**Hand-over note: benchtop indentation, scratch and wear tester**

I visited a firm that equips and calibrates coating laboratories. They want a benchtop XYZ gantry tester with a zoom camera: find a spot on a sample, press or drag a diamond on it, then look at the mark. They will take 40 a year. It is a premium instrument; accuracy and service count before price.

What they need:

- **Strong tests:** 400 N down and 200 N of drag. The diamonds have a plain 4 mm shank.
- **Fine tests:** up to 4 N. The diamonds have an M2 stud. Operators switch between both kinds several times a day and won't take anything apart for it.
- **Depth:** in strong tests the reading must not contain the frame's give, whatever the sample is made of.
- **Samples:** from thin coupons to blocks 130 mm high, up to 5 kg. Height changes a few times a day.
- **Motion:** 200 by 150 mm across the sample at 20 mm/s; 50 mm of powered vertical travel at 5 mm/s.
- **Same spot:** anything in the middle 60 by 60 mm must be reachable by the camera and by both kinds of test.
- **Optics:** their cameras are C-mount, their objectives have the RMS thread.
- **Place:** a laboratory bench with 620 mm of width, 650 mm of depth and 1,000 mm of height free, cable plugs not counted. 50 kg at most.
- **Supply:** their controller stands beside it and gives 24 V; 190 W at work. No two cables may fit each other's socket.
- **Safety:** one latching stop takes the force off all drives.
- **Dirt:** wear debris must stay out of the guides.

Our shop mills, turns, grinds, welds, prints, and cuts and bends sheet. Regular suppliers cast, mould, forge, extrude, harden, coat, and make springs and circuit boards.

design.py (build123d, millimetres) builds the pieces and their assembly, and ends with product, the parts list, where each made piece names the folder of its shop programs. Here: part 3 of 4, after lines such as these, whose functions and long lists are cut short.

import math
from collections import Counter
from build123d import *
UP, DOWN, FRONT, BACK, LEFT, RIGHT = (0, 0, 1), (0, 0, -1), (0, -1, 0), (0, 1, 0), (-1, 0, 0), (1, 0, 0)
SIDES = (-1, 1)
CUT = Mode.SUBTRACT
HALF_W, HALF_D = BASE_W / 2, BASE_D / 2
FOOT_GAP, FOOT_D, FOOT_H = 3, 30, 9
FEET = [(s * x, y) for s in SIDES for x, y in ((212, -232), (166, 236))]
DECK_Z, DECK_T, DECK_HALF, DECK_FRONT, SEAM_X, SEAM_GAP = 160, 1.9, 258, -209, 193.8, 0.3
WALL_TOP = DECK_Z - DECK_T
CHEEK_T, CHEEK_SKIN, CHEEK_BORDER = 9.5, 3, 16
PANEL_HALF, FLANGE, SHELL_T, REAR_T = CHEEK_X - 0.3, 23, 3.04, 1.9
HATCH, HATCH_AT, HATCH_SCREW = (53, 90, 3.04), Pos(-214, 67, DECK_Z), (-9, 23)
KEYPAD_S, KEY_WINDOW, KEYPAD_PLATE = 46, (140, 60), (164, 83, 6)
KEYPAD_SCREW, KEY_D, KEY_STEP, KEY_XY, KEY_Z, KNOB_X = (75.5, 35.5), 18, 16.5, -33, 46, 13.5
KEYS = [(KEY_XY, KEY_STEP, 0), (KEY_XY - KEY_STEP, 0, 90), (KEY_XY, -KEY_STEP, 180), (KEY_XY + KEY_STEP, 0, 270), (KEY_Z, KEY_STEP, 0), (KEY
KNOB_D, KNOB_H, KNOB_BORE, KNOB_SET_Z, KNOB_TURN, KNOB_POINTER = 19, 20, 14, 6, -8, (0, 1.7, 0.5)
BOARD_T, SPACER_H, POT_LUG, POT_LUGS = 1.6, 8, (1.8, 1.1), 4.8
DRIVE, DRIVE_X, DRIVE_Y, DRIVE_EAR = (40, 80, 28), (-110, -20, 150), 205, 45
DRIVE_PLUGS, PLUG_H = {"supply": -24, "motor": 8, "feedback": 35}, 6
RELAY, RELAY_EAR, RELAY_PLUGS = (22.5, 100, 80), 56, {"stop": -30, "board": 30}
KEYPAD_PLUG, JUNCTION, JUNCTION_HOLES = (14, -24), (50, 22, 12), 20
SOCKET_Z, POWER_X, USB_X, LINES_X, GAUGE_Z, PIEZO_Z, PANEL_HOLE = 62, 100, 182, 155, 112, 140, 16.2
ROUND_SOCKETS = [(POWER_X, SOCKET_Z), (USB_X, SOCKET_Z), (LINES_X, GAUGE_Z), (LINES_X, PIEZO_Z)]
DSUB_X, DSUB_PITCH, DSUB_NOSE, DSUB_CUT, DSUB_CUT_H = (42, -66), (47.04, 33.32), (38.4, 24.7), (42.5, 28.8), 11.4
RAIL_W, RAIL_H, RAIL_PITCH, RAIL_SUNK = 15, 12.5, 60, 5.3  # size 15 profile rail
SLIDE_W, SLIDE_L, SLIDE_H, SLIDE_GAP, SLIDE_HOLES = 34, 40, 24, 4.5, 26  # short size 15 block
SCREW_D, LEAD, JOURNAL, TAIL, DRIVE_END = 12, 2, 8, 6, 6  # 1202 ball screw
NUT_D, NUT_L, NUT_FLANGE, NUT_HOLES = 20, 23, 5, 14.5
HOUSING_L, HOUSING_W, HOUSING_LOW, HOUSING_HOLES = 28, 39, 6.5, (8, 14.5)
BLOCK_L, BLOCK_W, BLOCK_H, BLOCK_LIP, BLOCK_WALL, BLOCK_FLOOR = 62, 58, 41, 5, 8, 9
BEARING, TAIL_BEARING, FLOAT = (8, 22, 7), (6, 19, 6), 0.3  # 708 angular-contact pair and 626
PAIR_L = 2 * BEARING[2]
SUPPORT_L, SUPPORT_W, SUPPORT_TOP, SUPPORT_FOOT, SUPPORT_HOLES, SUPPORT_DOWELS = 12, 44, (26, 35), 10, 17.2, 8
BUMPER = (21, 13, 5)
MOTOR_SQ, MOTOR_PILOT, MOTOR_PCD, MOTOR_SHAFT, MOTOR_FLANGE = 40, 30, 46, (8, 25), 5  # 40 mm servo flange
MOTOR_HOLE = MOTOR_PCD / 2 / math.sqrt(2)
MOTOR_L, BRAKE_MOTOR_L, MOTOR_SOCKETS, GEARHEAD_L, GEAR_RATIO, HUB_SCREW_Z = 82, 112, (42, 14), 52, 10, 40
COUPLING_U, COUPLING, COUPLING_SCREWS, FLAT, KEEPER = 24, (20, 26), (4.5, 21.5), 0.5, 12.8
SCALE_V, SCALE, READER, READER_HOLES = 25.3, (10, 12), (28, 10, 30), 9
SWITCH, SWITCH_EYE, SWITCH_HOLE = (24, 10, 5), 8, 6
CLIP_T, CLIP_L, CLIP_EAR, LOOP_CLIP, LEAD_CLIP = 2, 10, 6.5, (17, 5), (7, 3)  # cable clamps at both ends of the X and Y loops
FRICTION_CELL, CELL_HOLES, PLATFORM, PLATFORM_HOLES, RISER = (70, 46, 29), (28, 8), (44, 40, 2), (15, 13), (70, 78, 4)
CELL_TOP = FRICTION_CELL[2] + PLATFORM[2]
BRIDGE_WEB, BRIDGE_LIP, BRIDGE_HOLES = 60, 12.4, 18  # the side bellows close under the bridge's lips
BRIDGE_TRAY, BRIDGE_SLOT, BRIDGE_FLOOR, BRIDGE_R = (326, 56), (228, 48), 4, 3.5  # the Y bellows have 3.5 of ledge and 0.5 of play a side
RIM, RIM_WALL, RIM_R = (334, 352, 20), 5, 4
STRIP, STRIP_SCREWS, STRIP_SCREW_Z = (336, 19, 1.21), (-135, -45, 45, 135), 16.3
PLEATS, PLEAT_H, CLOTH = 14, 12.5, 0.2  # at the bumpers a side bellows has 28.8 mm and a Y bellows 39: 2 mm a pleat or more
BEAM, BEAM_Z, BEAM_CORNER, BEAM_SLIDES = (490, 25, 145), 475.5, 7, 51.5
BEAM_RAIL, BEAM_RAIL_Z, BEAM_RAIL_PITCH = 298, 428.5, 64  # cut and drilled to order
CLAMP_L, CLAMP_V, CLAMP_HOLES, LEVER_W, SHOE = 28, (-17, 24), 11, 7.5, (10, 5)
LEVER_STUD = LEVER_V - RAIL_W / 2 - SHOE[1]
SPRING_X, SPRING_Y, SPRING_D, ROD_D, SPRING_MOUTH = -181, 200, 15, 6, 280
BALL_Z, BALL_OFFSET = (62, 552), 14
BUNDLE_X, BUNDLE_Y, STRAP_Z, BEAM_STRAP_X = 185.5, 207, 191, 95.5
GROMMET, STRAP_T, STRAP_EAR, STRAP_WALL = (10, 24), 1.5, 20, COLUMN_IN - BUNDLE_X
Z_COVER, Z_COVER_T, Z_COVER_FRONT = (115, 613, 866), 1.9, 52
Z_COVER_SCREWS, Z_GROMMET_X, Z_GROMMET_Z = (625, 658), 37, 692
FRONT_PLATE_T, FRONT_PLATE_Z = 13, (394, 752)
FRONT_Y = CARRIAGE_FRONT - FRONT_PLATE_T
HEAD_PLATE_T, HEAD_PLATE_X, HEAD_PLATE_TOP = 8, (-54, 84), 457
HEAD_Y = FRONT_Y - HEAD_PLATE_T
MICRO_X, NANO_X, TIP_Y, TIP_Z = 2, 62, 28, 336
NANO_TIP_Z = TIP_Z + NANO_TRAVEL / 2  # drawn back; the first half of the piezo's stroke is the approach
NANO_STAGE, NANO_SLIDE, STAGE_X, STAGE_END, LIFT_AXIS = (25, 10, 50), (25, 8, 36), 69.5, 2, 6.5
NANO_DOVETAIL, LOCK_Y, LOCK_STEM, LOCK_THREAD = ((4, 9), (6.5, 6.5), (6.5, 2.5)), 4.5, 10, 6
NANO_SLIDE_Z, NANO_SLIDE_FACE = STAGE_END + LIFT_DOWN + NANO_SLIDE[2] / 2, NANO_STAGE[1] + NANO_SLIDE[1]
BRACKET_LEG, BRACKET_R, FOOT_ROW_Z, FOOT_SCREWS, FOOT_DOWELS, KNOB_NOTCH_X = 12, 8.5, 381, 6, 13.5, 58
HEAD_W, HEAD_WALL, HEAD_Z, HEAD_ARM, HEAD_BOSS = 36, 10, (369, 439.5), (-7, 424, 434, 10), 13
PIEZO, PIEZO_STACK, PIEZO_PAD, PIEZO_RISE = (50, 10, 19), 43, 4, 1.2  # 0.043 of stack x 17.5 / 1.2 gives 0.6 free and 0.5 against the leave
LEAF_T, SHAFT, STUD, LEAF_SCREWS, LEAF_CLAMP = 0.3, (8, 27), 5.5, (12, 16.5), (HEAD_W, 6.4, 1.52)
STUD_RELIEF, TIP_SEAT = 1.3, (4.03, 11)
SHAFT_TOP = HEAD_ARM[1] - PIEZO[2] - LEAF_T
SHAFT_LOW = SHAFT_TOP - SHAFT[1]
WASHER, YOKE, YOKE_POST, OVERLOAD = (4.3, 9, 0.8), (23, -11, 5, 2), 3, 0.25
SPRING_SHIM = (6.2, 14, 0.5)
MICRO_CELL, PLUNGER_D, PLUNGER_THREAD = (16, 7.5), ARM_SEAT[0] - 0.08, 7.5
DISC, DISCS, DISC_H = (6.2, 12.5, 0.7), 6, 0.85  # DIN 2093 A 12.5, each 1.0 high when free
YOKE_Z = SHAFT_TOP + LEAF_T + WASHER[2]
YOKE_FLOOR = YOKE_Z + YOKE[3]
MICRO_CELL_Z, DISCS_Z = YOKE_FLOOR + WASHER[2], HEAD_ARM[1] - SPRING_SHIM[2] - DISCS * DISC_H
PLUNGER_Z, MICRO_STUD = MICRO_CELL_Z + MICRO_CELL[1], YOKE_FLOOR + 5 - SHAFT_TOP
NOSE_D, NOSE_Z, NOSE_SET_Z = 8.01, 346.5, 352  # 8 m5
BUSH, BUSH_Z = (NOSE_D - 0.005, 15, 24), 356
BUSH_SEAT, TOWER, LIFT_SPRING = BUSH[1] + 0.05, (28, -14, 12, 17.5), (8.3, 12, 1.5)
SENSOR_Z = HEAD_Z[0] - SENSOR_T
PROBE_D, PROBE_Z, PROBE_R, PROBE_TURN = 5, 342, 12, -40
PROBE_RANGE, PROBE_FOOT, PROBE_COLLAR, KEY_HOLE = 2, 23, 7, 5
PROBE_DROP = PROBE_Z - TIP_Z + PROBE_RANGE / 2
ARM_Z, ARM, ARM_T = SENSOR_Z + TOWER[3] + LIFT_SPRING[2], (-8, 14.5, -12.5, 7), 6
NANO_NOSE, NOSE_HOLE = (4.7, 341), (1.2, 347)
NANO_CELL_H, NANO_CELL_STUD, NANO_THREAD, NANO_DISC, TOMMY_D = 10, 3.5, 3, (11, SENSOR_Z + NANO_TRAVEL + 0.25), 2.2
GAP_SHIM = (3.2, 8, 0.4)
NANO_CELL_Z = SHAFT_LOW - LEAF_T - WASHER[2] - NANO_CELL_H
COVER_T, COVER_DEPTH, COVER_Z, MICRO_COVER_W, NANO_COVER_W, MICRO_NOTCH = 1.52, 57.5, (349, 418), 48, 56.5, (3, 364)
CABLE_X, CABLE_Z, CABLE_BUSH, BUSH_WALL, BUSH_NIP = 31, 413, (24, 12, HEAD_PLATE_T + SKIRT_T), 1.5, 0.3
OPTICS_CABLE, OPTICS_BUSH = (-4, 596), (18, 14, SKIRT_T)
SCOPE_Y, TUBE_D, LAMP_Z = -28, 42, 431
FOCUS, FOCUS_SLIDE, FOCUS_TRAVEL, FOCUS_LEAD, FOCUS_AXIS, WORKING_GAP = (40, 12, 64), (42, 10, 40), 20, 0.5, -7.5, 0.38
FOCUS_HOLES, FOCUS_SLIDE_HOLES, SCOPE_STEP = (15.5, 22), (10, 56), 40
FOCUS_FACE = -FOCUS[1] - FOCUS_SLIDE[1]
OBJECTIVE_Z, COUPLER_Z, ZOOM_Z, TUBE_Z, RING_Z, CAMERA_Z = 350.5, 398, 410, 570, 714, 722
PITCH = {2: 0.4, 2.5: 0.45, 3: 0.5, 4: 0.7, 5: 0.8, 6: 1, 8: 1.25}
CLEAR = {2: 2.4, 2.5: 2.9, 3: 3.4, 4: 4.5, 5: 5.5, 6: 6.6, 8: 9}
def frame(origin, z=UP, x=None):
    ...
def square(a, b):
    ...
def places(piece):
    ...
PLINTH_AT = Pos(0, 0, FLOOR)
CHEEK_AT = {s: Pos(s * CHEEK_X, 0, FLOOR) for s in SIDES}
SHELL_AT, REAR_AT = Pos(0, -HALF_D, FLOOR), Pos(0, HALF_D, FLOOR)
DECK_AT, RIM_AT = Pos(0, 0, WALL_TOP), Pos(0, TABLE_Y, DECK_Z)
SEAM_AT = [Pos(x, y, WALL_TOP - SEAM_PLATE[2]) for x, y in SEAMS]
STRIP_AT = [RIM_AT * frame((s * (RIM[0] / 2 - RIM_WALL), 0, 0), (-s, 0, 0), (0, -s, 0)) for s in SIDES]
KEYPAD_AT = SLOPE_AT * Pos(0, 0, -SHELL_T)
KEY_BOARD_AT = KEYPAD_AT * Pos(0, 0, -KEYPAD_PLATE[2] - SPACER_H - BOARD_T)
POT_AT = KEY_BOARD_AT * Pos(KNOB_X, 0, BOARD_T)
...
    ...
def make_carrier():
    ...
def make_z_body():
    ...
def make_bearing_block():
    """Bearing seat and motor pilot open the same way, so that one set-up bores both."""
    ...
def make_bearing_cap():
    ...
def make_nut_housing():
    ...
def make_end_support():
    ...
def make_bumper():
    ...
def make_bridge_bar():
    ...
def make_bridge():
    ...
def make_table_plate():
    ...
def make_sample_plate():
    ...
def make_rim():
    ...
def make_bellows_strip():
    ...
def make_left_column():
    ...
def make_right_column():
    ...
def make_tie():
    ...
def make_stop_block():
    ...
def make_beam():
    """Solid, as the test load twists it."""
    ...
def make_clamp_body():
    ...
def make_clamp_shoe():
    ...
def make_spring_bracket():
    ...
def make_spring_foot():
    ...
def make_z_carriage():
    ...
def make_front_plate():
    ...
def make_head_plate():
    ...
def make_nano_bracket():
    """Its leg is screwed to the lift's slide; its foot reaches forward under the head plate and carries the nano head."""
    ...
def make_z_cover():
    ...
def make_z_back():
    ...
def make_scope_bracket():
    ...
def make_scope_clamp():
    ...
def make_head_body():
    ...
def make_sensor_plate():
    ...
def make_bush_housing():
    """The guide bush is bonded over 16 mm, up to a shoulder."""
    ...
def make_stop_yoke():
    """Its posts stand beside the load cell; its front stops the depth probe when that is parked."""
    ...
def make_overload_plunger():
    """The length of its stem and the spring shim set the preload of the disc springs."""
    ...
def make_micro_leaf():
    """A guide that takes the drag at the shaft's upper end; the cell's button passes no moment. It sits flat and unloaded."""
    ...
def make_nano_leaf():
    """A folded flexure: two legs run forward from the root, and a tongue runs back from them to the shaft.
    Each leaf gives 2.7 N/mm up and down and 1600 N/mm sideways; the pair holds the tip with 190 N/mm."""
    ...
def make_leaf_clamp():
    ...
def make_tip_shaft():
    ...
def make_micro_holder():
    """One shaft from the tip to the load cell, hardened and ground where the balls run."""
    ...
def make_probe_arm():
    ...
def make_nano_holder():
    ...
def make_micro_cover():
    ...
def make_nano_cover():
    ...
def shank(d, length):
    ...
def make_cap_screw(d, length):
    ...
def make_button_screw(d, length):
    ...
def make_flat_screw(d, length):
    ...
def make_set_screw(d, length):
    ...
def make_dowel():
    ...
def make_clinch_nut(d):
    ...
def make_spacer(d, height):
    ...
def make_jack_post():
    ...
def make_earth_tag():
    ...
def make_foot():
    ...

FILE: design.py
# ---------------------------------------------------------------- bought: guides and drives
def rail_section(play=0):
    w, h = RAIL_W / 2 + play, RAIL_H + play
    half = [(w, 0), (w, 4.5 + play), (w - 1.5, 6 + play), (w - 1.5, 8 - play), (w, 9.5 - play), (w, h - 0.7), (w - 0.7, h)]
    return half + [(-y, z) for y, z in half[::-1]]


def make_rail(length, pitch=RAIL_PITCH):
    holes = [Pos(u, 0, RAIL_H) for u in rail_holes(length, pitch)]
    with BuildPart() as rail:
        prism(rail_section(), -length / 2, length / 2, SIDE_VIEW)
        bore(CLEAR[4], 0, -RAIL_H, holes)
        bore(7.5, 0, -RAIL_SUNK, holes)
    return rail.part


def make_rail_block():
    with BuildPart() as slide:
        slab(SLIDE_L - 16, SLIDE_W, SLIDE_GAP, SLIDE_H)
        slab(SLIDE_L, SLIDE_W - 1, SLIDE_GAP, SLIDE_H - 1, 1)  # end caps with wipers
        prism(rail_section(0.04), -SLIDE_L / 2, SLIDE_L / 2, SIDE_VIEW, CUT)
        bore(4, 0, -6, [Pos(0, s * SLIDE_HOLES / 2, SLIDE_H) for s in SIDES])
    return slide.part


def shaft_flat(d, z0, z1):
    block(-d, d, d / 2 - FLAT, d, z0, z1, CUT)


def make_ball_screw(stage):
    """Its origin is the shoulder at the bearing pair; the ball track is left plain."""
    tail = stage.end - stage.block - SUPPORT_L + TAIL_BEARING[2] + FLOAT
    end, seat = COUPLING_U + 11, PAIR_L + 9
    with BuildPart() as screw:
        turned([(0, tail - 7), (TAIL / 2 - 0.4, tail - 7), (TAIL / 2, tail - 6.6), (TAIL / 2, tail), (4.5, tail), (SCREW_D / 2, tail + 1.5), (SCREW_D / 2, 0),
                (JOURNAL / 2, 0), (JOURNAL / 2, seat), (DRIVE_END / 2, seat + 0.5), (DRIVE_END / 2, end - 0.4), (DRIVE_END / 2 - 0.4, end), (0, end)])
        shaft_flat(DRIVE_END, COUPLING_U + 1, end)
    return screw.part


def make_ball_nut():
    with BuildPart() as nut:
        rod(37, -NUT_FLANGE, 0)
        slab(40, 24, -NUT_FLANGE, 0, mode=Mode.INTERSECT)
        rod(NUT_D, 0, NUT_L)
        bore(SCREW_D + 0.06, -NUT_FLANGE, NUT_L)
        bore(CLEAR[4], -NUT_FLANGE, 0, [Pos(s * NUT_HOLES, 0) for s in SIDES])
    return nut.part


def make_ring(inner, outer, width):
    with BuildPart() as ring:
        rod(outer, 0, width)
        bore(inner, 0, width)
    return ring.part


def make_lock_nut():
    with BuildPart() as nut:
        rod(11.5, 0, 4)
        hexagon(12, 4, 8.5)
        bore(JOURNAL, 0, 8.5)
    return nut.part


def make_coupling():
    r, length = COUPLING[0] / 2, COUPLING[1]
    folds = [(r - 2 * (k % 2), 9 + k) for k in range(9)]
    with BuildPart() as coupling:
        turned([(DRIVE_END / 2, 0), (r, 0), *folds, (r, length), (MOTOR_SHAFT[0] / 2, length), (MOTOR_SHAFT[0] / 2, 12), (DRIVE_END / 2, 12)])
        bore(3, 0, r + 1, [frame((0, 0, z), BACK) for z in COUPLING_SCREWS])
    return coupling.part


def servo_flange(length):
    """The 40 mm frame of motors and gearhead, with its pilot and two grooves for the screws."""
    corners = [Pos(s * MOTOR_HOLE, s * MOTOR_HOLE) for s in SIDES]
    slab(MOTOR_SQ, MOTOR_SQ, 0, length, 2)
    rod(MOTOR_PILOT, -2.5, 0)
    bore(CLEAR[4], 0, MOTOR_FLANGE, corners)
    for s in SIDES:
        slab(18, 18, MOTOR_FLANGE, length, 4, (s * (MOTOR_HOLE + 5), s * (MOTOR_HOLE + 5)), mode=CUT)
    bore(MOTOR_SHAFT[0] + 0.06, -2.5, 8)


def make_motor(length):
    with BuildPart() as motor:
        servo_flange(length)
        bore(20.06, 8, 48)
        for z in MOTOR_SOCKETS:
            block(-8, 8, MOTOR_SQ / 2, MOTOR_SQ / 2 + 8, length - z - 7, length - z + 7)  # power and encoder sockets
    return motor.part


def make_rotor():
    with BuildPart() as rotor:
        rod(MOTOR_SHAFT[0], -MOTOR_SHAFT[1], 9)
        shaft_flat(MOTOR_SHAFT[0], -MOTOR_SHAFT[1], -7)
        rod(20, 8.05, 47.95)
    return rotor.part


def make_gearhead():
    with BuildPart() as case:
        servo_flange(GEARHEAD_L)
        bore(28.06, 8, 22)
        bore(16.06, 22, GEARHEAD_L)
        bore(18, HUB_SCREW_Z - 5, GEARHEAD_L)
        bore(5, 0, MOTOR_SQ, [frame((0, 0, HUB_SCREW_Z), RIGHT)])  # for the key
        bore(MOTOR_PILOT + 0.04, GEARHEAD_L - 3, GEARHEAD_L)
        bore(4, GEARHEAD_L - 10, GEARHEAD_L, [Pos(-s * MOTOR_HOLE, s * MOTOR_HOLE) for s in SIDES])
    return case.part


def make_gearhead_output():
    with BuildPart() as carrier:
        rod(MOTOR_SHAFT[0], -MOTOR_SHAFT[1], 9)
        shaft_flat(MOTOR_SHAFT[0], -MOTOR_SHAFT[1], -7)
        rod(28, 8.05, 21.95)
    return carrier.part


def make_gearhead_input():
    with BuildPart() as sun:
        rod(16, 22.2, GEARHEAD_L - 4)
        bore(MOTOR_SHAFT[0], GEARHEAD_L - MOTOR_SHAFT[1], GEARHEAD_L)
        bore(3, 0, 9, [frame((0, 0, HUB_SCREW_Z), RIGHT)])
    return sun.part


def make_scale(length):
    holes = [Pos(s * (length / 2 - 4), 0, SCALE[1]) for s in SIDES]
    with BuildPart() as spar:
        slab(length, SCALE[0], 0, SCALE[1])
        bore(CLEAR[3], 0, -SCALE[1], holes)
        bore(6, 0, -5, holes)
    return spar.part


def make_read_head():
    with BuildPart() as head:
        slab(*READER[:2], -READER[2], 0, 1)
        bore(3, 0, -8, [Pos(s * READER_HOLES, 0) for s in SIDES])
    return head.part


def make_limit_switch():
    with BuildPart() as switch:
        slab(*SWITCH[:2], 0, SWITCH[2], 1)
        bore(CLEAR[3], 0, SWITCH[2], [Pos(SWITCH_HOLE, 0)])
        sink(CLEAR[3], (2.24 * 3 - CLEAR[3]) / 2, [Pos(SWITCH_HOLE, 0, SWITCH[2])])
    return switch.part

def make_friction_cell():
    """The bellows hold on to the fixed case; only the platform in its top is measured."""
    with BuildPart() as cell:
        slab(*FRICTION_CELL[:2], 0, FRICTION_CELL[2], 2)
        slab(PLATFORM[0] + 2, PLATFORM[1] + 2, FRICTION_CELL[2] - 3, FRICTION_CELL[2], 3, mode=CUT)
        slab(*PLATFORM[:2], 0, CELL_TOP, 2)
        clearance(CELL_AT, CELL_SCREWS)
        bore(5, 0, -12, [Pos(u, v, CELL_TOP) for u, v in square(*PLATFORM_HOLES)])
    return cell.part


def make_bellows(length, width, height, pleats):
    """Pleated cloth along x, with a tab at each end."""
    step, tab = (length - 2 * CLOTH) / (2 * pleats), 0.6 * height
    crest = [(CLOTH + k * step, height if k % 2 else 3 * CLOTH) for k in range(2 * pleats + 1)]
    under = [(x, z - 3 * CLOTH) for x, z in crest[::-1]]
    with BuildPart() as bellows:
        prism([(0, 0), (0, tab), (CLOTH, tab), *crest, (length - CLOTH, tab), (length, tab), (length, 0), *under], -width / 2, width / 2, FRONT_VIEW)
    return bellows.part


def make_lever():
    """Its origin is where the stud leaves the hub; the handle points along x."""
    with BuildPart() as lever:
        shank(6, LEVER_STUD)
        turned([(0, 0), (5, 0), (5, 3), (7, 3), (7, 8), (6, 15), (4, 16), (0, 16)])
        prism([(0, 7), (7, 7.5), (38, 20.5), (43, 20.5, 1.5), (44, 28, 2), (38, 28, 1), (36, 25.5), (4, 16.5, 3), (0, 14)], -3.5, 3.5, FRONT_VIEW)
    return lever.part


def ball_end(z):
    """A ball socket on the spring's axis, with its M6 stud pointing to the front."""
    stud = [frame((0, 0, z), FRONT)]
    with Locations((0, 0, z)):
        Sphere(6.5)
    rod(6, 0, BALL_OFFSET + 8, stud)
    rod(10, BALL_OFFSET - 3, BALL_OFFSET, stud)


def make_spring_cylinder():
    r, top = SPRING_D / 2, BALL_Z[1] - SPRING_MOUTH
    with BuildPart() as cylinder:
        turned([(0, 0), (r - 0.5, 0), (r, 0.5), (r, 14.5), (r - 0.7, 15.5), (r, 16.5), (r, top - 22), (4.5, top - 18), (4.5, top - 2), (0, top - 2)])
        ball_end(top)
        bore(ROD_D + 0.06, 0, top - 26)
    return cylinder.part


def make_spring_rod():
    with BuildPart() as piston:
        rod(ROD_D, 2, SPRING_MOUTH - BALL_Z[0] + 45)
        rod(9, 2, 18)
        ball_end(0)
    return piston.part


# ---------------------------------------------------------------- bought: electrics
def make_key():
    top = SPACER_H + KEYPAD_PLATE[2] + 0.8
    with BuildPart() as key:
        slab(12, 12, 0, 4)
        rod(7, 4, SPACER_H)
        turned([(0, SPACER_H), (KEY_D / 2, SPACER_H), (KEY_D / 2, top - 0.4), (KEY_D / 2 - 0.4, top), (0, top)])
        prism([(-3.2, -2), (3.2, -2), (0, 3.4)], top - 0.8, top, mode=CUT)
    return key.part


def make_pot():
    with BuildPart() as pot:
        slab(10, 11, 0, 6.5)
        rod(7, 6.5, 12)
        bore(6.06, 2, 12)
    return pot.part


def make_pot_shaft():
    with BuildPart() as shaft:
        rod(6, 2.05, SPACER_H + KEYPAD_PLATE[2] + KNOB_BORE)
    return shaft.part


def make_servo_drive():
    with BuildPart() as drive:
        slab(DRIVE[0], 2 * DRIVE_EAR + 10, 0, 3, 2)
        slab(*DRIVE[:2], 3, DRIVE[2], 1)
        for y in DRIVE_PLUGS.values():
            slab(28, 9, DRIVE[2], DRIVE[2] + PLUG_H, at=(0, y))
        bore(CLEAR[3], 0, 3, [Pos(0, s * DRIVE_EAR) for s in SIDES])
    return drive.part


def make_safety_relay():
    with BuildPart() as relay:
        slab(RELAY[0], 2 * RELAY_EAR + 10, 0, 3, 2)
        slab(*RELAY[:2], 3, RELAY[2], 1)
        for y in RELAY_PLUGS.values():
            slab(20, 16, RELAY[2], RELAY[2] + PLUG_H, at=(0, y))
        clearance(RELAY_AT, RELAY_SCREWS)
    return relay.part


def make_junction():
    with BuildPart() as junction:
        slab(*JUNCTION[:2], 0, JUNCTION[2], 2)
        clearance(JUNCTION_AT, JUNCTION_SCREWS)
    return junction.part


def make_round_socket():
    with BuildPart() as socket:
        turned([(0, -16), (8, -16), (8, 0), (10.5, 0), (10.5, 2.5), (8, 2.5), (8, 9), (6, 9), (6, 1), (0, 1)])
    return socket.part


def make_stop_button():
    with BuildPart() as button:
        turned([(0, -30), (7.5, -30), (7.5, -12), (8, -12), (8, 0), (11, 0), (11, 4), (7, 4), (7, 11), (14.5, 11), (14.5, 16), (11, 19), (0, 20)])
    return button.part


def make_panel_nut():
    with BuildPart() as nut:
        hexagon(19, 0, 3)
        bore(16, 0, 3)
    return nut.part


def make_dsub(k):
    pitch, nose = DSUB_PITCH[k], DSUB_NOSE[k]
    with BuildPart() as socket:
        slab(pitch + 6, 12.5, -4.5, 0, 1)
        slab(nose, 7.9, -11, 6, 2)
        bore(3, -4.5, 0, [Pos(s * pitch / 2, 0) for s in SIDES])
    return socket.part


def make_grommet():
    with BuildPart() as grommet:
        for extra, z0, z1 in ((6, -1.5, 0), (3, 0, DECK_T), (6, DECK_T, DECK_T + 1.5)):
            slab(GROMMET[0] + extra, GROMMET[1] + extra, z0, z1, GROMMET[0])
        slab(*GROMMET, -1.5, DECK_T + 1.5, GROMMET[0], mode=CUT)
    return grommet.part


def make_slit_bush(width, height, length):
    with BuildPart() as bush:
        slab(width, height, 0, length, height)
        slab(width - 2 * BUSH_WALL, height - 2 * BUSH_WALL, 0, length, height, mode=CUT)
        block(-0.1, 0.1, 0, height, 0, length, CUT)
    return bush.part


def make_cable_clamp(width, d):
    """The cables lie side by side along x."""
    hole = width / 2 + CLIP_EAR
    with BuildPart() as clamp:
        slab(width + 2 * CLIP_T, d + 2 * CLIP_T, -CLIP_L / 2, CLIP_L / 2, d + CLIP_T, (0, d / 2 + CLIP_T), FRONT_VIEW)
        block(0, hole + CLIP_L / 2, -CLIP_L / 2, CLIP_L / 2, 0, CLIP_T)
        slab(width, d, -CLIP_L / 2, CLIP_L / 2, d, (0, d / 2 + CLIP_T), FRONT_VIEW, CUT)
        bore(CLEAR[3], 0, CLIP_T, [Pos(hole, 0)])
    return clamp.part


def make_strap():
    with BuildPart() as strap:
        slab(13, 27, -6, 6, 7)
        block(STRAP_WALL - STRAP_T, STRAP_WALL, 0, STRAP_EAR + 6, -6, 6)
        block(4, STRAP_WALL, 0, 6, -6, 6)
        slab(*GROMMET, -6, 6, GROMMET[0], mode=CUT)
        clearance(STRAP_AT[0], STRAP_SCREWS[0])
    return strap.part


# ---------------------------------------------------------------- bought: heads and optics
def make_micro_cell():
    r, top = MICRO_CELL[0] / 2, MICRO_CELL[1]
    with BuildPart() as cell:
        turned([(0, 0), (r, 0), (r, top - 1), (2.5, top - 1), (2.5, top - 0.1), (1, top), (0, top)])
        bore(4, 0, top - 2)
    return cell.part


def make_disc_springs():
    (inner, outer, t), top = (DISC[0] / 2, DISC[1] / 2, DISC[2]), DISCS * DISC_H
    cone, land = DISC_H - t, 0.3
    outside = [p for k in range(1, DISCS, 2) for p in ((outer, k * DISC_H - cone), (inner + land, k * DISC_H), (outer, k * DISC_H + cone))]
    inside = [p for k in range(DISCS - 2, 0, -2) for p in ((inner, k * DISC_H + cone), (outer - land, k * DISC_H), (inner, k * DISC_H - cone))]
    with BuildPart() as stack:
        turned([(inner, cone), (outer - land, 0), (outer, 0), *outside, (outer, top), (outer - land, top), (inner, top - cone), *inside])
    return stack.part


def piezo_arms(face, inward):
    """One side of the bow-tie frame: a pad, and two arms that lean in to it from the stack's ends. As the stack grows they straighten and push the pad out."""
    half, end, z = PIEZO[1] / 2, PIEZO_STACK / 2, lambda depth: face + inward * depth
    block(-PIEZO_PAD, PIEZO_PAD, -half, half, face, z(6.5))
    for s in SIDES:
        prism([(s * end, z(1)), (s * PIEZO_PAD, z(1 + PIEZO_RISE)), (s * PIEZO_PAD, z(1.8 + PIEZO_RISE)), (s * end, z(1.8))], -half, half, FRONT_VIEW)


def make_piezo():
    length, width, top = PIEZO
    with BuildPart() as piezo:
        piezo_arms(top, -1)
        for s in SIDES:
            block(s * PIEZO_STACK / 2, s * length / 2, -width / 2, width / 2, 1, top - 1)
        slab(PIEZO_STACK, 5, top / 2 - 2.5, top / 2 + 2.5)
        bore(5, top - 5, top)
    return piezo.part


def make_piezo_output():
    with BuildPart() as output:
        piezo_arms(0, 1)
        bore(4, 0, STUD + 0.5)
    return output.part


def make_nano_cell():
    top = NANO_CELL_H
    with BuildPart() as cell:
        turned([(0, -NANO_CELL_STUD), (1.5, -NANO_CELL_STUD), (1.5, 0), (4, 0), (4, 1), (7, 1), (7, top - 1), (4, top - 1), (4, top), (0, top)])
        bore(4, top - STUD - 1, top)
    return cell.part


def make_ring_gauge():
    with BuildPart() as gauge:
        rod(30, -4, 0)
        rod(17, COVER_Z[0] - SENSOR_Z - 1, -4)
        block(-15, -6, -3, 3, COVER_Z[0] - SENSOR_Z - 1, -4)
        bore(NANO_NOSE[0] + 1, COVER_Z[0] - SENSOR_Z - 1, 0)
        bore(2.4, 0, 3, [Pos(-11.5, 0, COVER_Z[0] - SENSOR_Z - 1)])  # MMCX socket
        clearance(on_head(1, SENSOR_Z), RING_FIXING)
    return gauge.part


def make_coax_plug():
    with BuildPart() as plug:
        block(-2, 2, -2, 2, -5, 0)
        rod(2.4, 0, 2.5)
        rod(3, 2, 6, [frame((0, 0, -2.8), RIGHT)])
        rod(4.2, 6, 8.5, [frame((0, 0, -2.8), RIGHT)])
    return plug.part


def make_probe():
    r, low, collar, top = PROBE_D / 2, PROBE_FOOT + PROBE_RANGE, ARM_Z + ARM_T + PROBE_DROP - PROBE_Z, YOKE_Z - PROBE_Z
    with BuildPart() as probe:
        turned([(0, low), (r, low), (r, collar), (PROBE_COLLAR / 2, collar), (PROBE_COLLAR / 2, top), (0, top)])
        bore(3.04, low, low + 12 + PROBE_RANGE)
    return probe.part


def make_probe_foot():
    r = PROBE_D / 2
    with BuildPart() as foot:
        turned([(0, 0), (r - 0.3, 0), (r, 0.3), (r, PROBE_FOOT), (1.5, PROBE_FOOT), (1.5, PROBE_FOOT + PROBE_RANGE + 12), (0, PROBE_FOOT + PROBE_RANGE + 12)])
    return foot.part


def make_micro_tip():
    length = NOSE_Z - TIP_Z
    with BuildPart() as tip:
        turned([(0, 0), (2.6, 2.6), (2.6, 4), (3, 4), (3, length), (2, length), (2, length + 10), (0, length + 10)])
    return tip.part


def make_nano_tip():
    length = NANO_NOSE[1] - NANO_TIP_Z
    with BuildPart() as tip:
        turned([(0, 0), (0.8, 0.8), (0.8, length - 1), (1.4, length - 1), (1.4, length), (1, length), (1, length + NANO_THREAD), (0, length + NANO_THREAD)])
    return tip.part


def dovetail(play, z0, mode=Mode.ADD):
    half = [(6 + play, -FOCUS[1] - 1), (6 + play, -FOCUS[1]), (9 + play, -3.5 + play)]
    prism(half + [(-x, y) for x, y in half[::-1]], z0, FOCUS[2], mode=mode)


def make_focus_stage():
    with BuildPart() as base:
        block(-FOCUS[0] / 2, FOCUS[0] / 2, -FOCUS[1], 0, 0, FOCUS[2])
        dovetail(0.03, FOCUS[2] - FOCUS_SLIDE[2] - FOCUS_TRAVEL, CUT)
        bore(5.06, 0, FOCUS[2], [Pos(0, FOCUS_AXIS)])
        bore(4, -FRONT_PLATE_T, -FRONT_PLATE_T - 9, local(FOCUS_SCREWS, FOCUS_AT))
        reamed(FOCUS_AT, FOCUS_DOWELS, side=1)
    return base.part


def make_focus_slide():
    low = FOCUS[2] - FOCUS_SLIDE[2]
    with BuildPart() as slide:
        block(-FOCUS_SLIDE[0] / 2, FOCUS_SLIDE[0] / 2, FOCUS_FACE, -FOCUS[1] - 0.03, low, FOCUS[2])
        dovetail(0, low)
        bore(5.06, 0, FOCUS[2], [Pos(0, FOCUS_AXIS)])
        bore(5, 0, -8, [frame((s * FOCUS_SLIDE_HOLES[0], FOCUS_FACE, FOCUS_SLIDE_HOLES[1]), FRONT) for s in SIDES])
    return slide.part


def flutes(d, z0, z1, count, width):
    """A straight knurl."""
    with Locations((0, 0, (z0 + z1) / 2)), PolarLocations(d / 2, count):
        Box(width, width, z1 - z0, rotation=(0, 0, 45), mode=CUT)


def make_focus_screw():
    with BuildPart() as screw:
        rod(14, -16, -0.1)
        flutes(14, -16, -4, 18, 0.8)
        rod(5, -1, FOCUS[2] - 4)
    return screw.part


def nano_dovetail(play, z0, z1, mode=Mode.ADD):
    half = [(x + play, y) for x, y in ((NANO_DOVETAIL[0][0], NANO_STAGE[1] + 1), *NANO_DOVETAIL[:-1], (NANO_DOVETAIL[-1][0], NANO_DOVETAIL[-1][1] - play))]
    prism(half + [(-x, y) for x, y in half[::-1]], z0, z1, mode=mode)


def make_nano_stage():
    """Its end plates carry the lead screw and stop the slide."""
    width, depth, length = NANO_STAGE
    with BuildPart() as base:
        block(-width / 2, width / 2, 0, depth, 0, length)
        nano_dovetail(0.03, STAGE_END, length - STAGE_END, CUT)
        bore(4.06, 0, length, [Pos(0, LIFT_AXIS)])
        bore(3, 0, -LOCK_STEM, [NANO_STAGE_AT.inverse() * LOCK_AT])
        bore(3, -HEAD_PLATE_T, -HEAD_PLATE_T - 7, local(STAGE_FIXING, NANO_STAGE_AT))
        reamed(NANO_STAGE_AT, STAGE_PINS, side=1)
    return base.part


def make_nano_slide():
    low, top = (NANO_SLIDE_Z + s * NANO_SLIDE[2] / 2 for s in SIDES)
    with BuildPart() as slide:
        block(-NANO_SLIDE[0] / 2, NANO_SLIDE[0] / 2, NANO_STAGE[1] + 0.03, NANO_SLIDE_FACE, low, top)
        nano_dovetail(0, low, top)
        bore(4.06, low, top, [Pos(0, LIFT_AXIS)])
        bore(3, -BRACKET_LEG, -BRACKET_LEG - 7, local(NANO_BRACKET_SCREWS, NANO_STAGE_AT))
        reamed(NANO_STAGE_AT, NANO_BRACKET_PINS, side=1)
    return slide.part


def make_nano_lift_screw():
    with BuildPart() as screw:
        rod(7, 0.1, 2)  # thrust collar
        rod(14, 2, 13)
        flutes(14, 2, 13, 18, 0.8)
        rod(4, -NANO_STAGE[2], 1)
    return screw.part


def make_nano_lock_screw():
    """A thumb screw; its tip presses the slide into the far side of the dovetail."""
    with BuildPart() as screw:
        shank(3, LOCK_STEM)
        rod(12, 0, 6)
        flutes(12, 0, 6, 16, 0.8)
    return screw.part


def grub_holes(r, d, spots):
    """The sunk set screws round a lens barrel, each by its height and its turn from the front."""
    bore(d, r - 1.5, r + 2, [Rot(0, 0, turn) * frame((0, 0, z), FRONT) for z, turn in spots])


def make_objective():
    top = COUPLER_Z - OBJECTIVE_Z
    with BuildPart() as objective:
        turned([(0, 0), (3, 0), (6.5, 3), (8, 3.5), (12.2, 8), (12.2, 14.3), (11.8, 14.3), (11.8, 15.3), (12, 15.3), (12, top), (10.16, top), (10.16, top + 4.5), (0, top + 4.5)])  # RMS thread
    return objective.part


def make_coupler():
    top = ZOOM_Z - COUPLER_Z
    with BuildPart() as coupler:
        turned([(10.16, 0), (15.5, 0), (16, 0.5), (16, 2), (15.5, 2), (15.5, 2.6), (16, 2.6), (16, top - 1.5), (14, top - 1.5), (14, top), (13, top), (13, top + 4), (10.16, top + 4)])
        grub_holes(16, 1.6, [(4.5, 38), (7.5, 38)])
    return coupler.part


def make_zoom():
    top, port = TUBE_Z - ZOOM_Z, [frame((0, 0, LAMP_Z - ZOOM_Z), RIGHT)]
    with BuildPart() as zoom:
        turned([(13, 0), (19, 0), (20.5, 1.5), (20.5, 7), (21.5, 7.5), (21.5, 48), (20.6, 48.5), (21.2, 49), (21.2, 71), (19.8, 72), (19.8, 94), (22.7, 94.5), (22.7, 103.5),
                (22.3, 104), (23, 104.5), (24, 151), (24, 153), (21.5, top - 1), (21.5, top), (15, top), (15, top - 6), (0, top - 6), (0, 5), (13, 5)])
        slab(29, 26, 10, 25, 10, (0, 77), FRONT_VIEW, CUT)  # window on the zoom ring
        rod(36, 62, 92)
        rod(37.4, 72, 82)
        rod(19, 15, 33, port)
        rod(16, -22.5, -15, port)
        rod(5.5, 15, 24.5, [frame((0, -4, 11.5), LEFT)])
        slab(10, 31, 20, 24.8, 5, (0, 136), SIDE_VIEW)  # cover of the cam slot
        slab(0.6, 3.5, 19.3, 25, at=(0, 92), plane=FRONT_VIEW, mode=CUT)  # index of the zoom ring
        grub_holes(24, 3, [(150.5, -58), (150.5, 58)])
        grub_holes(21.2, 3, [(54, -68), (54, 68)])
        bore(19.2, 31.5, 32, port)
        rod(18, 31.5, 32, port)  # seam of the port's ring
        bore(12, 24, 33, port)
    return zoom.part


def make_adapter_tube():
    r, top = TUBE_D / 2, RING_Z - TUBE_Z
    with BuildPart() as tube:
        turned([(12.7, -5), (15, -5), (15, 0), (20, 0), (20, 1.2), (23.6, 1.2), (23.6, 4.5), (r, 5), (r, 103), (r - 0.4, 103.4), (r, 103.8), (r, 112), (r - 0.4, 112.4), (r, 112.8),
                (r, 116.5), (17.5, 118), (17.5, 124), (r, 124), (r, 131), (r - 1, 131.3), (r - 1, 132.5), (r, 132.8), (r, top - 0.5), (r - 0.5, top), (12.7, top)])
        grub_holes(r, 3.2, [(136, 40), (81, -65), (9, 55), (9, -65)])
    return tube.part


def make_camera_ring():
    top = CAMERA_Z - RING_Z
    with BuildPart() as ring:
        turned([(10, -4), (12.7, -4), (12.7, 0), (16.5, 0), (16.5, top - 0.5), (16, top), (12.7, top), (12.7, top + 4), (10, top + 4)])  # C-mount
        flutes(33, 0, top, 60, 0.5)
    return ring.part


def make_camera():
    with BuildPart() as camera:
        prism([(-22.7, 8), (22.7, 8), (22.7, 21.5, 1.5), (0, 24, 100), (-22.7, 21.5, 1.5)], -20, 20, FRONT_VIEW)
        turned([(0, 0), (17, 0), (17.3, 3), (18.3, 6), (19.8, 8.5), (0, 8.5)])
        slab(46, 41, 19.3, 19.7, mode=CUT)
        slab(44.8, 39.4, 19.3, 19.7)  # seam of the lid
        bore(25.4, 0, 5)
        slab(24, 16, 10, 30, 1.5, (-14, 18))  # USB socket
    return camera.part


def make_lamp():
    """Its axis is z, from the zoom's port outward; y is up."""
    with BuildPart() as lamp:
        turned([(0, -8), (6, -8), (6, 0), (17, 0), (17, 5.3), (16.3, 5.3), (16.3, 6), (18, 6), (18, 19), (0, 19)])
        slab(43, 43, 19, 30.4, 1.5)
        slab(42.2, 42.2, 30.4, 30.8, 1.5)  # seam between the housing and the heat sink
        slab(43, 43, 30.8, 32, 1.5)
        for k in range(-4, 5):
            slab(39, 2, 32, 48.5, at=(0, 4.6 * k))  # cooling fins
        block(-3, 3, -21.5, 21.5, 32, 38)
        rod(4.5, 32, 35, [Pos(*p) for p in square(17, 16)])  # screw heads
        for s in SIDES:
            rod(5, 21.5, 23, [frame((0, 0, 35), (0, s, 0))])
    return lamp.part


if __name__ == "__main__":
    rail_block, beam_rail, bumper, dowel, key = make_rail_block(), make_rail(BEAM_RAIL, BEAM_RAIL_PITCH), make_bumper(), make_dowel(), make_key()
    side_span = RIM[0] / 2 - RIM_WALL - STRIP[2] - BRIDGE_WEB / 2
    side_bellows = make_bellows(side_span, STRIP[0], PLEAT_H, PLEATS)
    bridge_bellows = make_bellows((BRIDGE_TRAY[0] - FRICTION_CELL[0]) / 2, BRIDGE_TRAY[1] - 1, 8, PLEATS)
    rear = lambda x, z: frame((x, HALF_D, z), BACK, RIGHT)
    round_at, round_socket = [rear(*at) for at in ROUND_SOCKETS], make_round_socket()
    on_scope = lambda z: Pos(0, SCOPE_Y, z)
    leaves = [on_head(1, SHAFT_TOP), on_head(1, SHAFT_LOW - LEAF_T)]
    tail = lambda s: s.on_screw(s.end - SUPPORT_L + FLOAT)
    pair = lambda s: [s.on_screw(s.block + k * BEARING[2]) for k in (0, 1)]
    all_of = lambda where, part: [place * part for place in where]

    assembly = Compound(children=[
        PLINTH_AT * make_plinth(),  # Plinth-1
        *all_of([Pos(*p) for p in FEET], make_foot()),  # Foot
        CHEEK_AT[-1] * make_left_cheek(),  # Left cheek-1
        CHEEK_AT[1] * make_right_cheek(),  # Right cheek-1
        SHELL_AT * make_front_shell(),  # Front shell-1
        REAR_AT * make_rear_panel(),  # Rear panel-1
        DECK_AT * make_deck(),  # Deck-1
        DECK_AT * make_deck_strip(),  # Deck strip-1
        DECK_AT * make_left_corner(),  # Left corner-1
        DECK_AT * make_right_corner(),  # Right corner-1
        *all_of(SEAM_AT, make_seam_plate()),  # Seam plate
        HATCH_AT * make_hatch_plate(),  # Hatch plate-1
        KEYPAD_AT * make_keypad_plate(),  # Keypad plate-1
        KEY_BOARD_AT * make_keypad_board(),  # Keypad board-1
        *all_of([KEY_BOARD_AT * Pos(x, y, BOARD_T) * Rot(0, 0, turn) for x, y, turn in KEYS], key),  # Key
        POT_AT * make_pot(),  # Speed pot-1
        POT_AT * make_pot_shaft(),  # Speed pot shaft-1
        KNOB_AT * make_knob(),  # Knob-1
        INTERFACE_AT * make_interface_board(),  # Interface board-1
        *all_of(DRIVE_AT, make_servo_drive()),  # Servo drive
        RELAY_AT * make_safety_relay(),  # Safety relay-1
        round_at[0] * round_socket,  # Power socket-1
        round_at[1] * round_socket,  # Camera socket-1
        round_at[2] * round_socket,  # Gauge socket-1
        round_at[3] * round_socket,  # Piezo socket-1
        BUTTON_AT * make_stop_button(),  # Stop button-1
        *all_of([at * Pos(0, 0, -REAR_T - 3) for at in round_at] + [BUTTON_AT * Pos(0, 0, -CHEEK_SKIN - 3)], make_panel_nut()),  # Panel nut
        rear(DSUB_X[0], SOCKET_Z) * Pos(0, 0, -REAR_T) * make_dsub(0),  # D-sub socket-1
        rear(DSUB_X[1], SOCKET_Z) * Pos(0, 0, -REAR_T) * make_dsub(1),  # Signal socket-1
        *all_of(JACK_AT, make_jack_post()),  # Jack post
        *all_of([EARTH_AT, HEAD_EARTH_AT], make_earth_tag()),  # Earth tag
        *all_of([Pos(BUNDLE_X, BUNDLE_Y, WALL_TOP), Z_BACK_AT * Pos(-Z_GROMMET_X, Z_GROMMET_Z - Z_COVER[1]) * Rot(0, 0, 90)], make_grommet()),  # Grommet
        *all_of(STRAP_AT, make_strap()),  # Cable strap
        JUNCTION_AT * make_junction(),  # Sensor junction-1
        *all_of(LOOP_CLIP_AT, make_cable_clamp(*LOOP_CLIP)),  # Loop clamp
        *all_of(LEAD_CLIP_AT, make_cable_clamp(*LEAD_CLIP)),  # Lead clamp

        X.at * make_table_base(),  # Table base-1
        Y.at * make_saddle(),  # Saddle-1
        Y.plate_at * make_carrier(),  # Carrier-1
        Z.at * make_z_body(),  # Z body-1
        *all_of(X.rails_at, make_rail(X.rail[1])),  # X rail
        *all_of(Y.rails_at, make_rail(Y.rail[1])),  # Y rail
        *all_of(Z.rails_at, make_rail(Z.rail[1])),  # Z rail
        *all_of(BEAM_RAIL_AT, beam_rail),  # Beam rail
        *all_of([p for s in STAGES for p in s.slides_at] + [at * Pos(s * BEAM_SLIDES, 0, 0) for at in GUIDE_AT for s in SIDES], rail_block),  # Rail block
        *all_of([s.block_at for s in STAGES], make_bearing_block()),  # Bearing block
        *all_of([s.on_screw(s.block + PAIR_L) for s in STAGES], make_bearing_cap()),  # Bearing cap
        *all_of([s.support_at for s in STAGES], make_end_support()),  # End support

        *all_of([s.housing_at for s in STAGES], make_nut_housing()),  # Nut housing
        *all_of([s.on_screw(u) for s in STAGES for u in (s.end, s.block - BLOCK_LIP - BUMPER[2])], bumper),  # Bumper
        X.on_screw(X.block) * make_ball_screw(X),  # X ball screw-1
        Y.on_screw(Y.block) * make_ball_screw(Y),  # Y ball screw-1
        Z.on_screw(Z.block) * make_ball_screw(Z),  # Z ball screw-1
        *all_of([s.on_screw(s.nut - HOUSING_L / 2) for s in STAGES], make_ball_nut()),  # Ball nut
        *all_of([p for s in STAGES for p in pair(s)], make_ring(BEARING[0], 12.5, BEARING[2])),  # Thrust bearing inner
        *all_of([p for s in STAGES for p in pair(s)], make_ring(12.6, *BEARING[1:])),  # Thrust bearing outer
        *all_of([tail(s) for s in STAGES], make_ring(TAIL_BEARING[0], 10.2, TAIL_BEARING[2])),  # Tail bearing inner
        *all_of([tail(s) for s in STAGES], make_ring(10.3, *TAIL_BEARING[1:])),  # Tail bearing outer
        *all_of([s.on_screw(s.block + PAIR_L) for s in STAGES], make_lock_nut()),  # Lock nut
        *all_of([s.on_screw(s.block + COUPLING_U) for s in STAGES], make_coupling()),  # Coupling
        *all_of([X.motor_at, Y.motor_at], make_motor(MOTOR_L)),  # Table motor
        *all_of([X.motor_at, Y.motor_at], make_rotor()),  # Table motor rotor
        Z.motor_at * make_gearhead(),  # Gearhead-1
        Z.motor_at * make_gearhead_output(),  # Gearhead output-1
        Z.motor_at * make_gearhead_input(),  # Gearhead input-1
        Z_MOTOR_AT * make_motor(BRAKE_MOTOR_L),  # Z motor-1
        Z_MOTOR_AT * Rot(0, 0, 180) * make_rotor(),  # Z motor rotor-1
        X.scale_at * make_scale(X.scale),  # X scale-1
        Y.scale_at * make_scale(Y.scale),  # Y scale-1
        *all_of([X.reader_at, Y.reader_at], make_read_head()),  # Read head
        *all_of([p for s in STAGES for p in s.switches_at], make_limit_switch()),  # Limit switch

        CELL_AT * make_friction_cell(),  # Friction cell-1
        TABLE_PLATE_AT * make_table_plate(),  # Table plate-1
        SAMPLE_AT * make_sample_plate(),  # Sample plate-1
        BRIDGE_AT * make_bridge(),  # Bridge-1
        *all_of(BAR_AT, make_bridge_bar()),  # Bridge bar
        RIM_AT * make_rim(),  # Rim-1
        *all_of(STRIP_AT, make_bellows_strip()),  # Bellows strip
        *all_of([RIM_AT * Rot(0, 0, turn) * Pos(BRIDGE_WEB / 2, 0, 0.4) for turn in (180, 0)], side_bellows),  # Side bellows
        *all_of([BRIDGE_AT * Rot(0, 0, turn) * Pos(FRICTION_CELL[0] / 2, 0, BRIDGE_FLOOR + 0.2) for turn in (180, 0)], bridge_bellows),  # Bridge bellows

        COLUMN_AT["Left column"] * make_left_column(),  # Left column-1
        COLUMN_AT["Right column"] * make_right_column(),  # Right column-1
        *all_of(TIE_AT, make_tie()),  # Tie
        STOP_BLOCK_AT * make_stop_block(),  # Stop block-1
        BEAM_AT * make_beam(),  # Beam-1
        *all_of(GUIDE_AT, make_clamp_body()),  # Clamp body
        *all_of([at * frame((0, RAIL_W / 2, LEVER_W), BACK) for at in GUIDE_AT], make_clamp_shoe()),  # Clamp shoe
        *all_of(LEVER_AT, make_lever()),  # Clamp lever
        SPRING_BRACKET_AT * make_spring_bracket(),  # Spring bracket-1
        SPRING_FOOT_AT * make_spring_foot(),  # Spring foot-1
        Pos(SPRING_X, SPRING_Y, SPRING_MOUTH) * make_spring_cylinder(),  # Gas spring cylinder-1
        Pos(SPRING_X, SPRING_Y, BALL_Z[0]) * make_spring_rod(),  # Gas spring rod-1

        CARRIAGE_AT * make_z_carriage(),  # Z carriage-1
        FRONT_PLATE_AT * make_front_plate(),  # Front plate-1
        PREAMP_AT * make_preamp_board(),  # Preamp board-1
        Z_COVER_AT * make_z_cover(),  # Z cover-1
        Z_BACK_AT * make_z_back(),  # Z back-1
        HEAD_PLATE_AT * make_head_plate(),  # Head plate-1
        frame((CABLE_X, HEAD_Y, CABLE_Z), BACK, LEFT) * make_slit_bush(*CABLE_BUSH),  # Cable bush-1
        frame((OPTICS_CABLE[0], FRONT_Y, OPTICS_CABLE[1]), BACK, LEFT) * make_slit_bush(*OPTICS_BUSH),  # Optics bush-1
        *all_of(HEAD_AT, make_head_body()),  # Head body
        on_head(0, SENSOR_Z) * make_bush_housing(),  # Bush housing-1
        on_head(1, SENSOR_Z) * make_sensor_plate(),  # Sensor plate-1
        on_head(1, SHAFT_LOW) * make_tip_shaft(),  # Tip shaft-1
        on_head(0, SHAFT_TOP) * make_micro_leaf(),  # Micro leaf-1
        *all_of(leaves, make_nano_leaf()),  # Nano leaf
        *all_of([on_head(0, SHAFT_TOP + LEAF_T), on_head(1, SHAFT_TOP + LEAF_T), on_head(1, SHAFT_LOW - LEAF_T - LEAF_CLAMP[2])], make_leaf_clamp()),  # Leaf clamp
        *all_of([on_head(0, SHAFT_TOP + LEAF_T), on_head(1, NANO_CELL_Z + NANO_CELL_H), on_head(0, YOKE_FLOOR)], make_ring(*WASHER)),  # Washer
        on_head(0, YOKE_Z) * make_stop_yoke(),  # Stop yoke-1
        on_head(0, MICRO_CELL_Z) * make_micro_cell(),  # Micro cell-1
        on_head(0, PLUNGER_Z) * make_overload_plunger(),  # Overload plunger-1
        on_head(0, DISCS_Z) * make_disc_springs(),  # Disc springs-1
        on_head(0, HEAD_ARM[1] - SPRING_SHIM[2]) * make_ring(*SPRING_SHIM),  # Spring shim-1
        on_head(0, SENSOR_Z + TOWER[3]) * make_ring(*LIFT_SPRING),  # Lift spring-1
        on_head(0, NOSE_Z) * make_micro_holder(),  # Micro holder-1
        on_head(0, BUSH_Z) * make_ring(*BUSH),  # Guide bush-1
        ARM_AT * make_probe_arm(),  # Probe arm-1
        PROBE_AT * make_probe(),  # Depth probe-1
        PROBE_AT * make_probe_foot(),  # Probe foot-1
        on_head(0, TIP_Z) * make_micro_tip(),  # Micro tip-1
        COVER_AT[0] * make_micro_cover(),  # Micro cover-1
        on_head(1, SHAFT_TOP + LEAF_T) * make_piezo(),  # Piezo-1
        on_head(1, SHAFT_TOP + LEAF_T) * make_piezo_output(),  # Piezo output-1
        on_head(1, NANO_CELL_Z) * make_nano_cell(),  # Nano cell-1
        on_head(1, NANO_CELL_Z - GAP_SHIM[2]) * make_ring(*GAP_SHIM),  # Gap shim-1
        on_head(1, NANO_NOSE[1]) * make_nano_holder(),  # Nano holder-1
        on_head(1, SENSOR_Z) * make_ring_gauge(),  # Ring gauge-1
        on_head(1, COVER_Z[0] - 1, -11.5) * make_coax_plug(),  # Gauge plug-1
        on_head(1, NANO_TIP_Z) * make_nano_tip(),  # Nano tip-1
        COVER_AT[1] * make_nano_cover(),  # Nano cover-1
        NANO_STAGE_AT * make_nano_stage(),  # Nano stage-1
        NANO_STAGE_AT * make_nano_slide(),  # Nano slide-1
        LIFT_SCREW_AT * make_nano_lift_screw(),  # Nano lift screw-1
        LOCK_AT * make_nano_lock_screw(),  # Nano lock screw-1
        NANO_BRACKET_AT * make_nano_bracket(),  # Nano bracket-1

        FOCUS_AT * make_focus_stage(),  # Focus stage-1
        FOCUS_AT * make_focus_slide(),  # Focus slide-1
        FOCUS_AT * Pos(0, FOCUS_AXIS) * make_focus_screw(),  # Focus screw-1
        SCOPE_BRACKET_AT * make_scope_bracket(),  # Scope bracket-1
        SCOPE_CLAMP_AT * make_scope_clamp(),  # Scope clamp-1
        on_scope(OBJECTIVE_Z) * make_objective(),  # Objective-1
        on_scope(COUPLER_Z) * make_coupler(),  # Objective coupler-1
        on_scope(ZOOM_Z) * make_zoom(),  # Zoom-1
        on_scope(TUBE_Z) * make_adapter_tube(),  # Adapter tube-1
        on_scope(RING_Z) * make_camera_ring(),  # Camera ring-1
        on_scope(CAMERA_Z) * make_camera(),  # Camera-1
        frame((33, SCOPE_Y, LAMP_Z), RIGHT, BACK) * make_lamp(),  # Lamp-1

        *all_of(places("Button screw M2.5x6"), make_button_screw(2.5, 6)),  # Button screw M2.5x6
        *all_of(places("Button screw M3x6"), make_button_screw(3, 6)),  # Button screw M3x6
        *all_of(places("Button screw M3x8"), make_button_screw(3, 8)),  # Button screw M3x8
        *all_of(places("Button screw M4x6"), make_button_screw(4, 6)),  # Button screw M4x6
        *all_of(places("Button screw M4x8"), make_button_screw(4, 8)),  # Button screw M4x8
        *all_of(places("Cap screw M2.5x6"), make_cap_screw(2.5, 6)),  # Cap screw M2.5x6
        *all_of(places("Cap screw M2.5x8"), make_cap_screw(2.5, 8)),  # Cap screw M2.5x8
        *all_of(places("Cap screw M3x6"), make_cap_screw(3, 6)),  # Cap screw M3x6
        *all_of(places("Cap screw M3x8"), make_cap_screw(3, 8)),  # Cap screw M3x8
        *all_of(places("Cap screw M3x10"), make_cap_screw(3, 10)),  # Cap screw M3x10
        *all_of(places("Cap screw M3x12"), make_cap_screw(3, 12)),  # Cap screw M3x12
        *all_of(places("Cap screw M3x16"), make_cap_screw(3, 16)),  # Cap screw M3x16
        *all_of(places("Cap screw M4x8"), make_cap_screw(4, 8)),  # Cap screw M4x8
        *all_of(places("Cap screw M4x10"), make_cap_screw(4, 10)),  # Cap screw M4x10
        *all_of(places("Cap screw M4x12"), make_cap_screw(4, 12)),  # Cap screw M4x12
        *all_of(places("Cap screw M4x16"), make_cap_screw(4, 16)),  # Cap screw M4x16
        *all_of(places("Cap screw M4x20"), make_cap_screw(4, 20)),  # Cap screw M4x20
        *all_of(places("Cap screw M4x25"), make_cap_screw(4, 25)),  # Cap screw M4x25
        *all_of(places("Cap screw M4x30"), make_cap_screw(4, 30)),  # Cap screw M4x30
        *all_of(places("Cap screw M4x40"), make_cap_screw(4, 40)),  # Cap screw M4x40
        *all_of(places("Cap screw M5x10"), make_cap_screw(5, 10)),  # Cap screw M5x10
        *all_of(places("Cap screw M5x16"), make_cap_screw(5, 16)),  # Cap screw M5x16
        *all_of(places("Cap screw M5x30"), make_cap_screw(5, 30)),  # Cap screw M5x30
        *all_of(places("Cap screw M6x20"), make_cap_screw(6, 20)),  # Cap screw M6x20
        *all_of(places("Cap screw M6x50"), make_cap_screw(6, 50)),  # Cap screw M6x50
        *all_of(places("Cap screw M8x12"), make_cap_screw(8, 12)),  # Cap screw M8x12
        *all_of(places("Cap screw M8x35"), make_cap_screw(8, 35)),  # Cap screw M8x35
        *all_of(places("Clinch nut M3"), make_clinch_nut(3)),  # Clinch nut M3
        *all_of(places("Clinch nut M4"), make_clinch_nut(4)),  # Clinch nut M4
        *all_of(places("Dowel"), dowel),  # Dowel
        *all_of(places("Flat screw M3x10"), make_flat_screw(3, 10)),  # Flat screw M3x10
        *all_of(places("Flat screw M4x8"), make_flat_screw(4, 8)),  # Flat screw M4x8
        *all_of(places("Flat screw M4x12"), make_flat_screw(4, 12)),  # Flat screw M4x12
        *all_of(places("Flat screw M5x16"), make_flat_screw(5, 16)),  # Flat screw M5x16
        *all_of(places("Flat screw M5x20"), make_flat_screw(5, 20)),  # Flat screw M5x20
        *all_of(places("Set screw M2x3"), make_set_screw(2, 3)),  # Set screw M2x3
        *all_of(places("Set screw M3x4"), make_set_screw(3, 4)),  # Set screw M3x4
        *all_of(places("Set screw M3x6"), make_set_screw(3, 6)),  # Set screw M3x6
        *all_of(places("Spacer M3x8"), make_spacer(3, 8)),  # Spacer M3x8
        *all_of(places("Spacer M4x40"), make_spacer(4, 40)),  # Spacer M4x40
    ])

    def made(name, material="aluminium 6061-T6", finish="#1d1d1f paint", **more):
        return {name: {"folder": name.lower().replace(" ", "_"), "material": material, "finish": finish, **more}}

    def bought(name, what, finish, grams, material=None, threads=(), **more):
        return {name: {"bought": what, "finish": finish, "grams": grams, **({"material": material} if material else {}), **({"threads": list(threads)} if threads else {}), **more}}

    def male(d, pitch, start, end):
        return {"male": True, "d": d, "pitch": pitch, "from": list(start), "to": list(end)}

    def female(d, pitch, start, end):
        return {**male(d, pitch, start, end), "male": False}

    def holes(d, points, z0, z1):
        return [female(d, PITCH[d], (x, y, z0), (x, y, z1)) for x, y in points]

    def along(kind, d, pitch, z0, z1):
        return kind(d, pitch, (0, 0, z0), (0, 0, z1))

    def some(name, *numbers):
        return [f"{name}-{n}" for n in numbers]

    BLACK, DARK, GUIDE, BALLS = "#202022 anodised", "black plastic", "size 15 profile rail guide with short blocks", "1202 ball screw with preloaded flange nut"
    SERVO, BRAKE_SERVO = "servo motor 40 mm, 24 V 100 W, 0.32 N m, with encoder", "servo motor 40 mm, 24 V 50 W, 0.16 N m, with encoder and power-off brake"
    GEARHEAD, GAS = "planetary gearbox 40 mm, 10:1, low backlash", "gas spring 6/15, 220 stroke, 130 N, with ball ends 510 apart when extended"
    ACTUATOR, STAGE = "amplified piezo actuator, expanding frame, 0.6 mm free, 150 V", "dovetail focus stage 40 mm with self-locking lead screw, 0.5 lead, 20 travel"
    LIFT = "dovetail stage 25 mm with self-locking lead screw and lock screw, 0.5 lead, 10 travel, 20 N upright"
    PROBE = "capacitive contact depth gauge 5 mm, sprung foot 0.3 N, 2 mm range, 5 V, with electronics and plug"
    milled = ["Plinth", "Left cheek", "Right cheek", "Keypad plate", "Knob", "Table base", "Saddle", "Carrier", "Z body", "Bearing block", "End support", "Nut housing",
              "Table plate", "Bridge", "Bridge bar", "Rim", "Left column", "Right column", "Tie", "Stop block", "Beam", "Spring bracket", "Spring foot",
              "Z carriage", "Front plate", "Head plate", "Nano bracket", "Head body", "Sensor plate", "Bush housing", "Probe arm", "Scope bracket", "Scope clamp"]
    bent = ["Front shell", "Rear panel", "Deck", "Deck strip", "Left corner", "Right corner", "Seam plate", "Hatch plate", "Bellows strip", "Z cover", "Z back", "Micro cover", "Nano cover"]
    stud = lambda z: male(6, 1, (0, -BALL_OFFSET, z), (0, -BALL_OFFSET - 8, z))
    entries = [
        *(made(name, finish=BLACK) for name in milled),
        *(made(name, "aluminium 5052-H32", "#222224 paint") for name in bent),
        *(made(name, "FR4", "green") for name in ("Keypad board", "Interface board", "Preamp board")),
        *(made(name, "stainless steel 304", "stainless steel") for name in ("Leaf clamp",)),
        *(made(name, "stainless spring steel 301", "stainless steel", flexible=True) for name in ("Micro leaf", "Nano leaf")),
        made("Tip shaft", "stainless steel 303", "stainless steel", threads=[along(male, 4, 0.7, -STUD_RELIEF, -STUD), along(male, 4, 0.7, SHAFT[1] + STUD_RELIEF, SHAFT[1] + STUD)]),
        made("Micro holder", "bearing steel 100Cr6", "blackened steel", threads=[along(male, 4, 0.7, SHAFT_TOP - NOSE_Z + STUD_RELIEF, SHAFT_TOP - NOSE_Z + MICRO_STUD)]),
        made("Overload plunger", "alloy steel 42CrMo4", "blackened steel"),
        made("Stop yoke", "steel C45", "blackened steel"),
        made("Bearing cap", "structural steel S355", "blackened steel"),
        made("Clamp body", "steel C45", "blackened steel"),
        made("Nano holder", "stainless steel 303", "stainless steel"),
        made("Sample plate", finish="#5a5b5e anodised"),
        made("Clamp shoe", "phosphor bronze", "bronze"),
        made("Bumper", "rubber NBR", "black rubber"),
        bought("Foot", "screw-in foot M8 with rubber pad, 30 mm", "black rubber", 25, "steel", [along(male, 8, 1.25, FOOT_H, FOOT_H + 11)]),
        bought("Key", "sealed tact switch 12 mm with flat 18 mm cap", "white plastic", 2),
        *(bought(name, "potentiometer 10k, 9 mm, 6 mm shaft", "steel", 3) for name in ("Speed pot", "Speed pot shaft")),
        bought("Servo drive", "servo drive 24 V, 6 A, 15 A peak, with limit inputs, two-channel safe torque off and safe brake output", "#2b4d86 paint", 110),
        bought("Safety relay", "two-channel safety relay 24 V 2 W, force-guided contacts 3 NO 1 NC, monitored reset, with screw tabs", "yellow plastic", 150),
        bought("Power socket", "panel socket M16, 4 pins, 24 V 16 A, keyed", "nickel", 18, threads=[along(male, 16, 1, 0, -12)]),
        bought("Camera socket", "USB panel socket M16, keyed", DARK, 10, threads=[along(male, 16, 1, 0, -12)]),
        bought("Gauge socket", "triaxial panel socket M16", "nickel", 14, threads=[along(male, 16, 1, 0, -12)]),
        bought("Piezo socket", "panel plug M16, 2 shrouded pins and leading earth, 250 V 2 A, keyed, for a cable end with socket contacts", DARK, 12, threads=[along(male, 16, 1, 0, -12)]),
        bought("Stop button", "emergency stop switch 16 mm, latching, 2 NC, 24 V 2 A", "red plastic", 20, threads=[along(male, 16, 1, 0, -12)]),
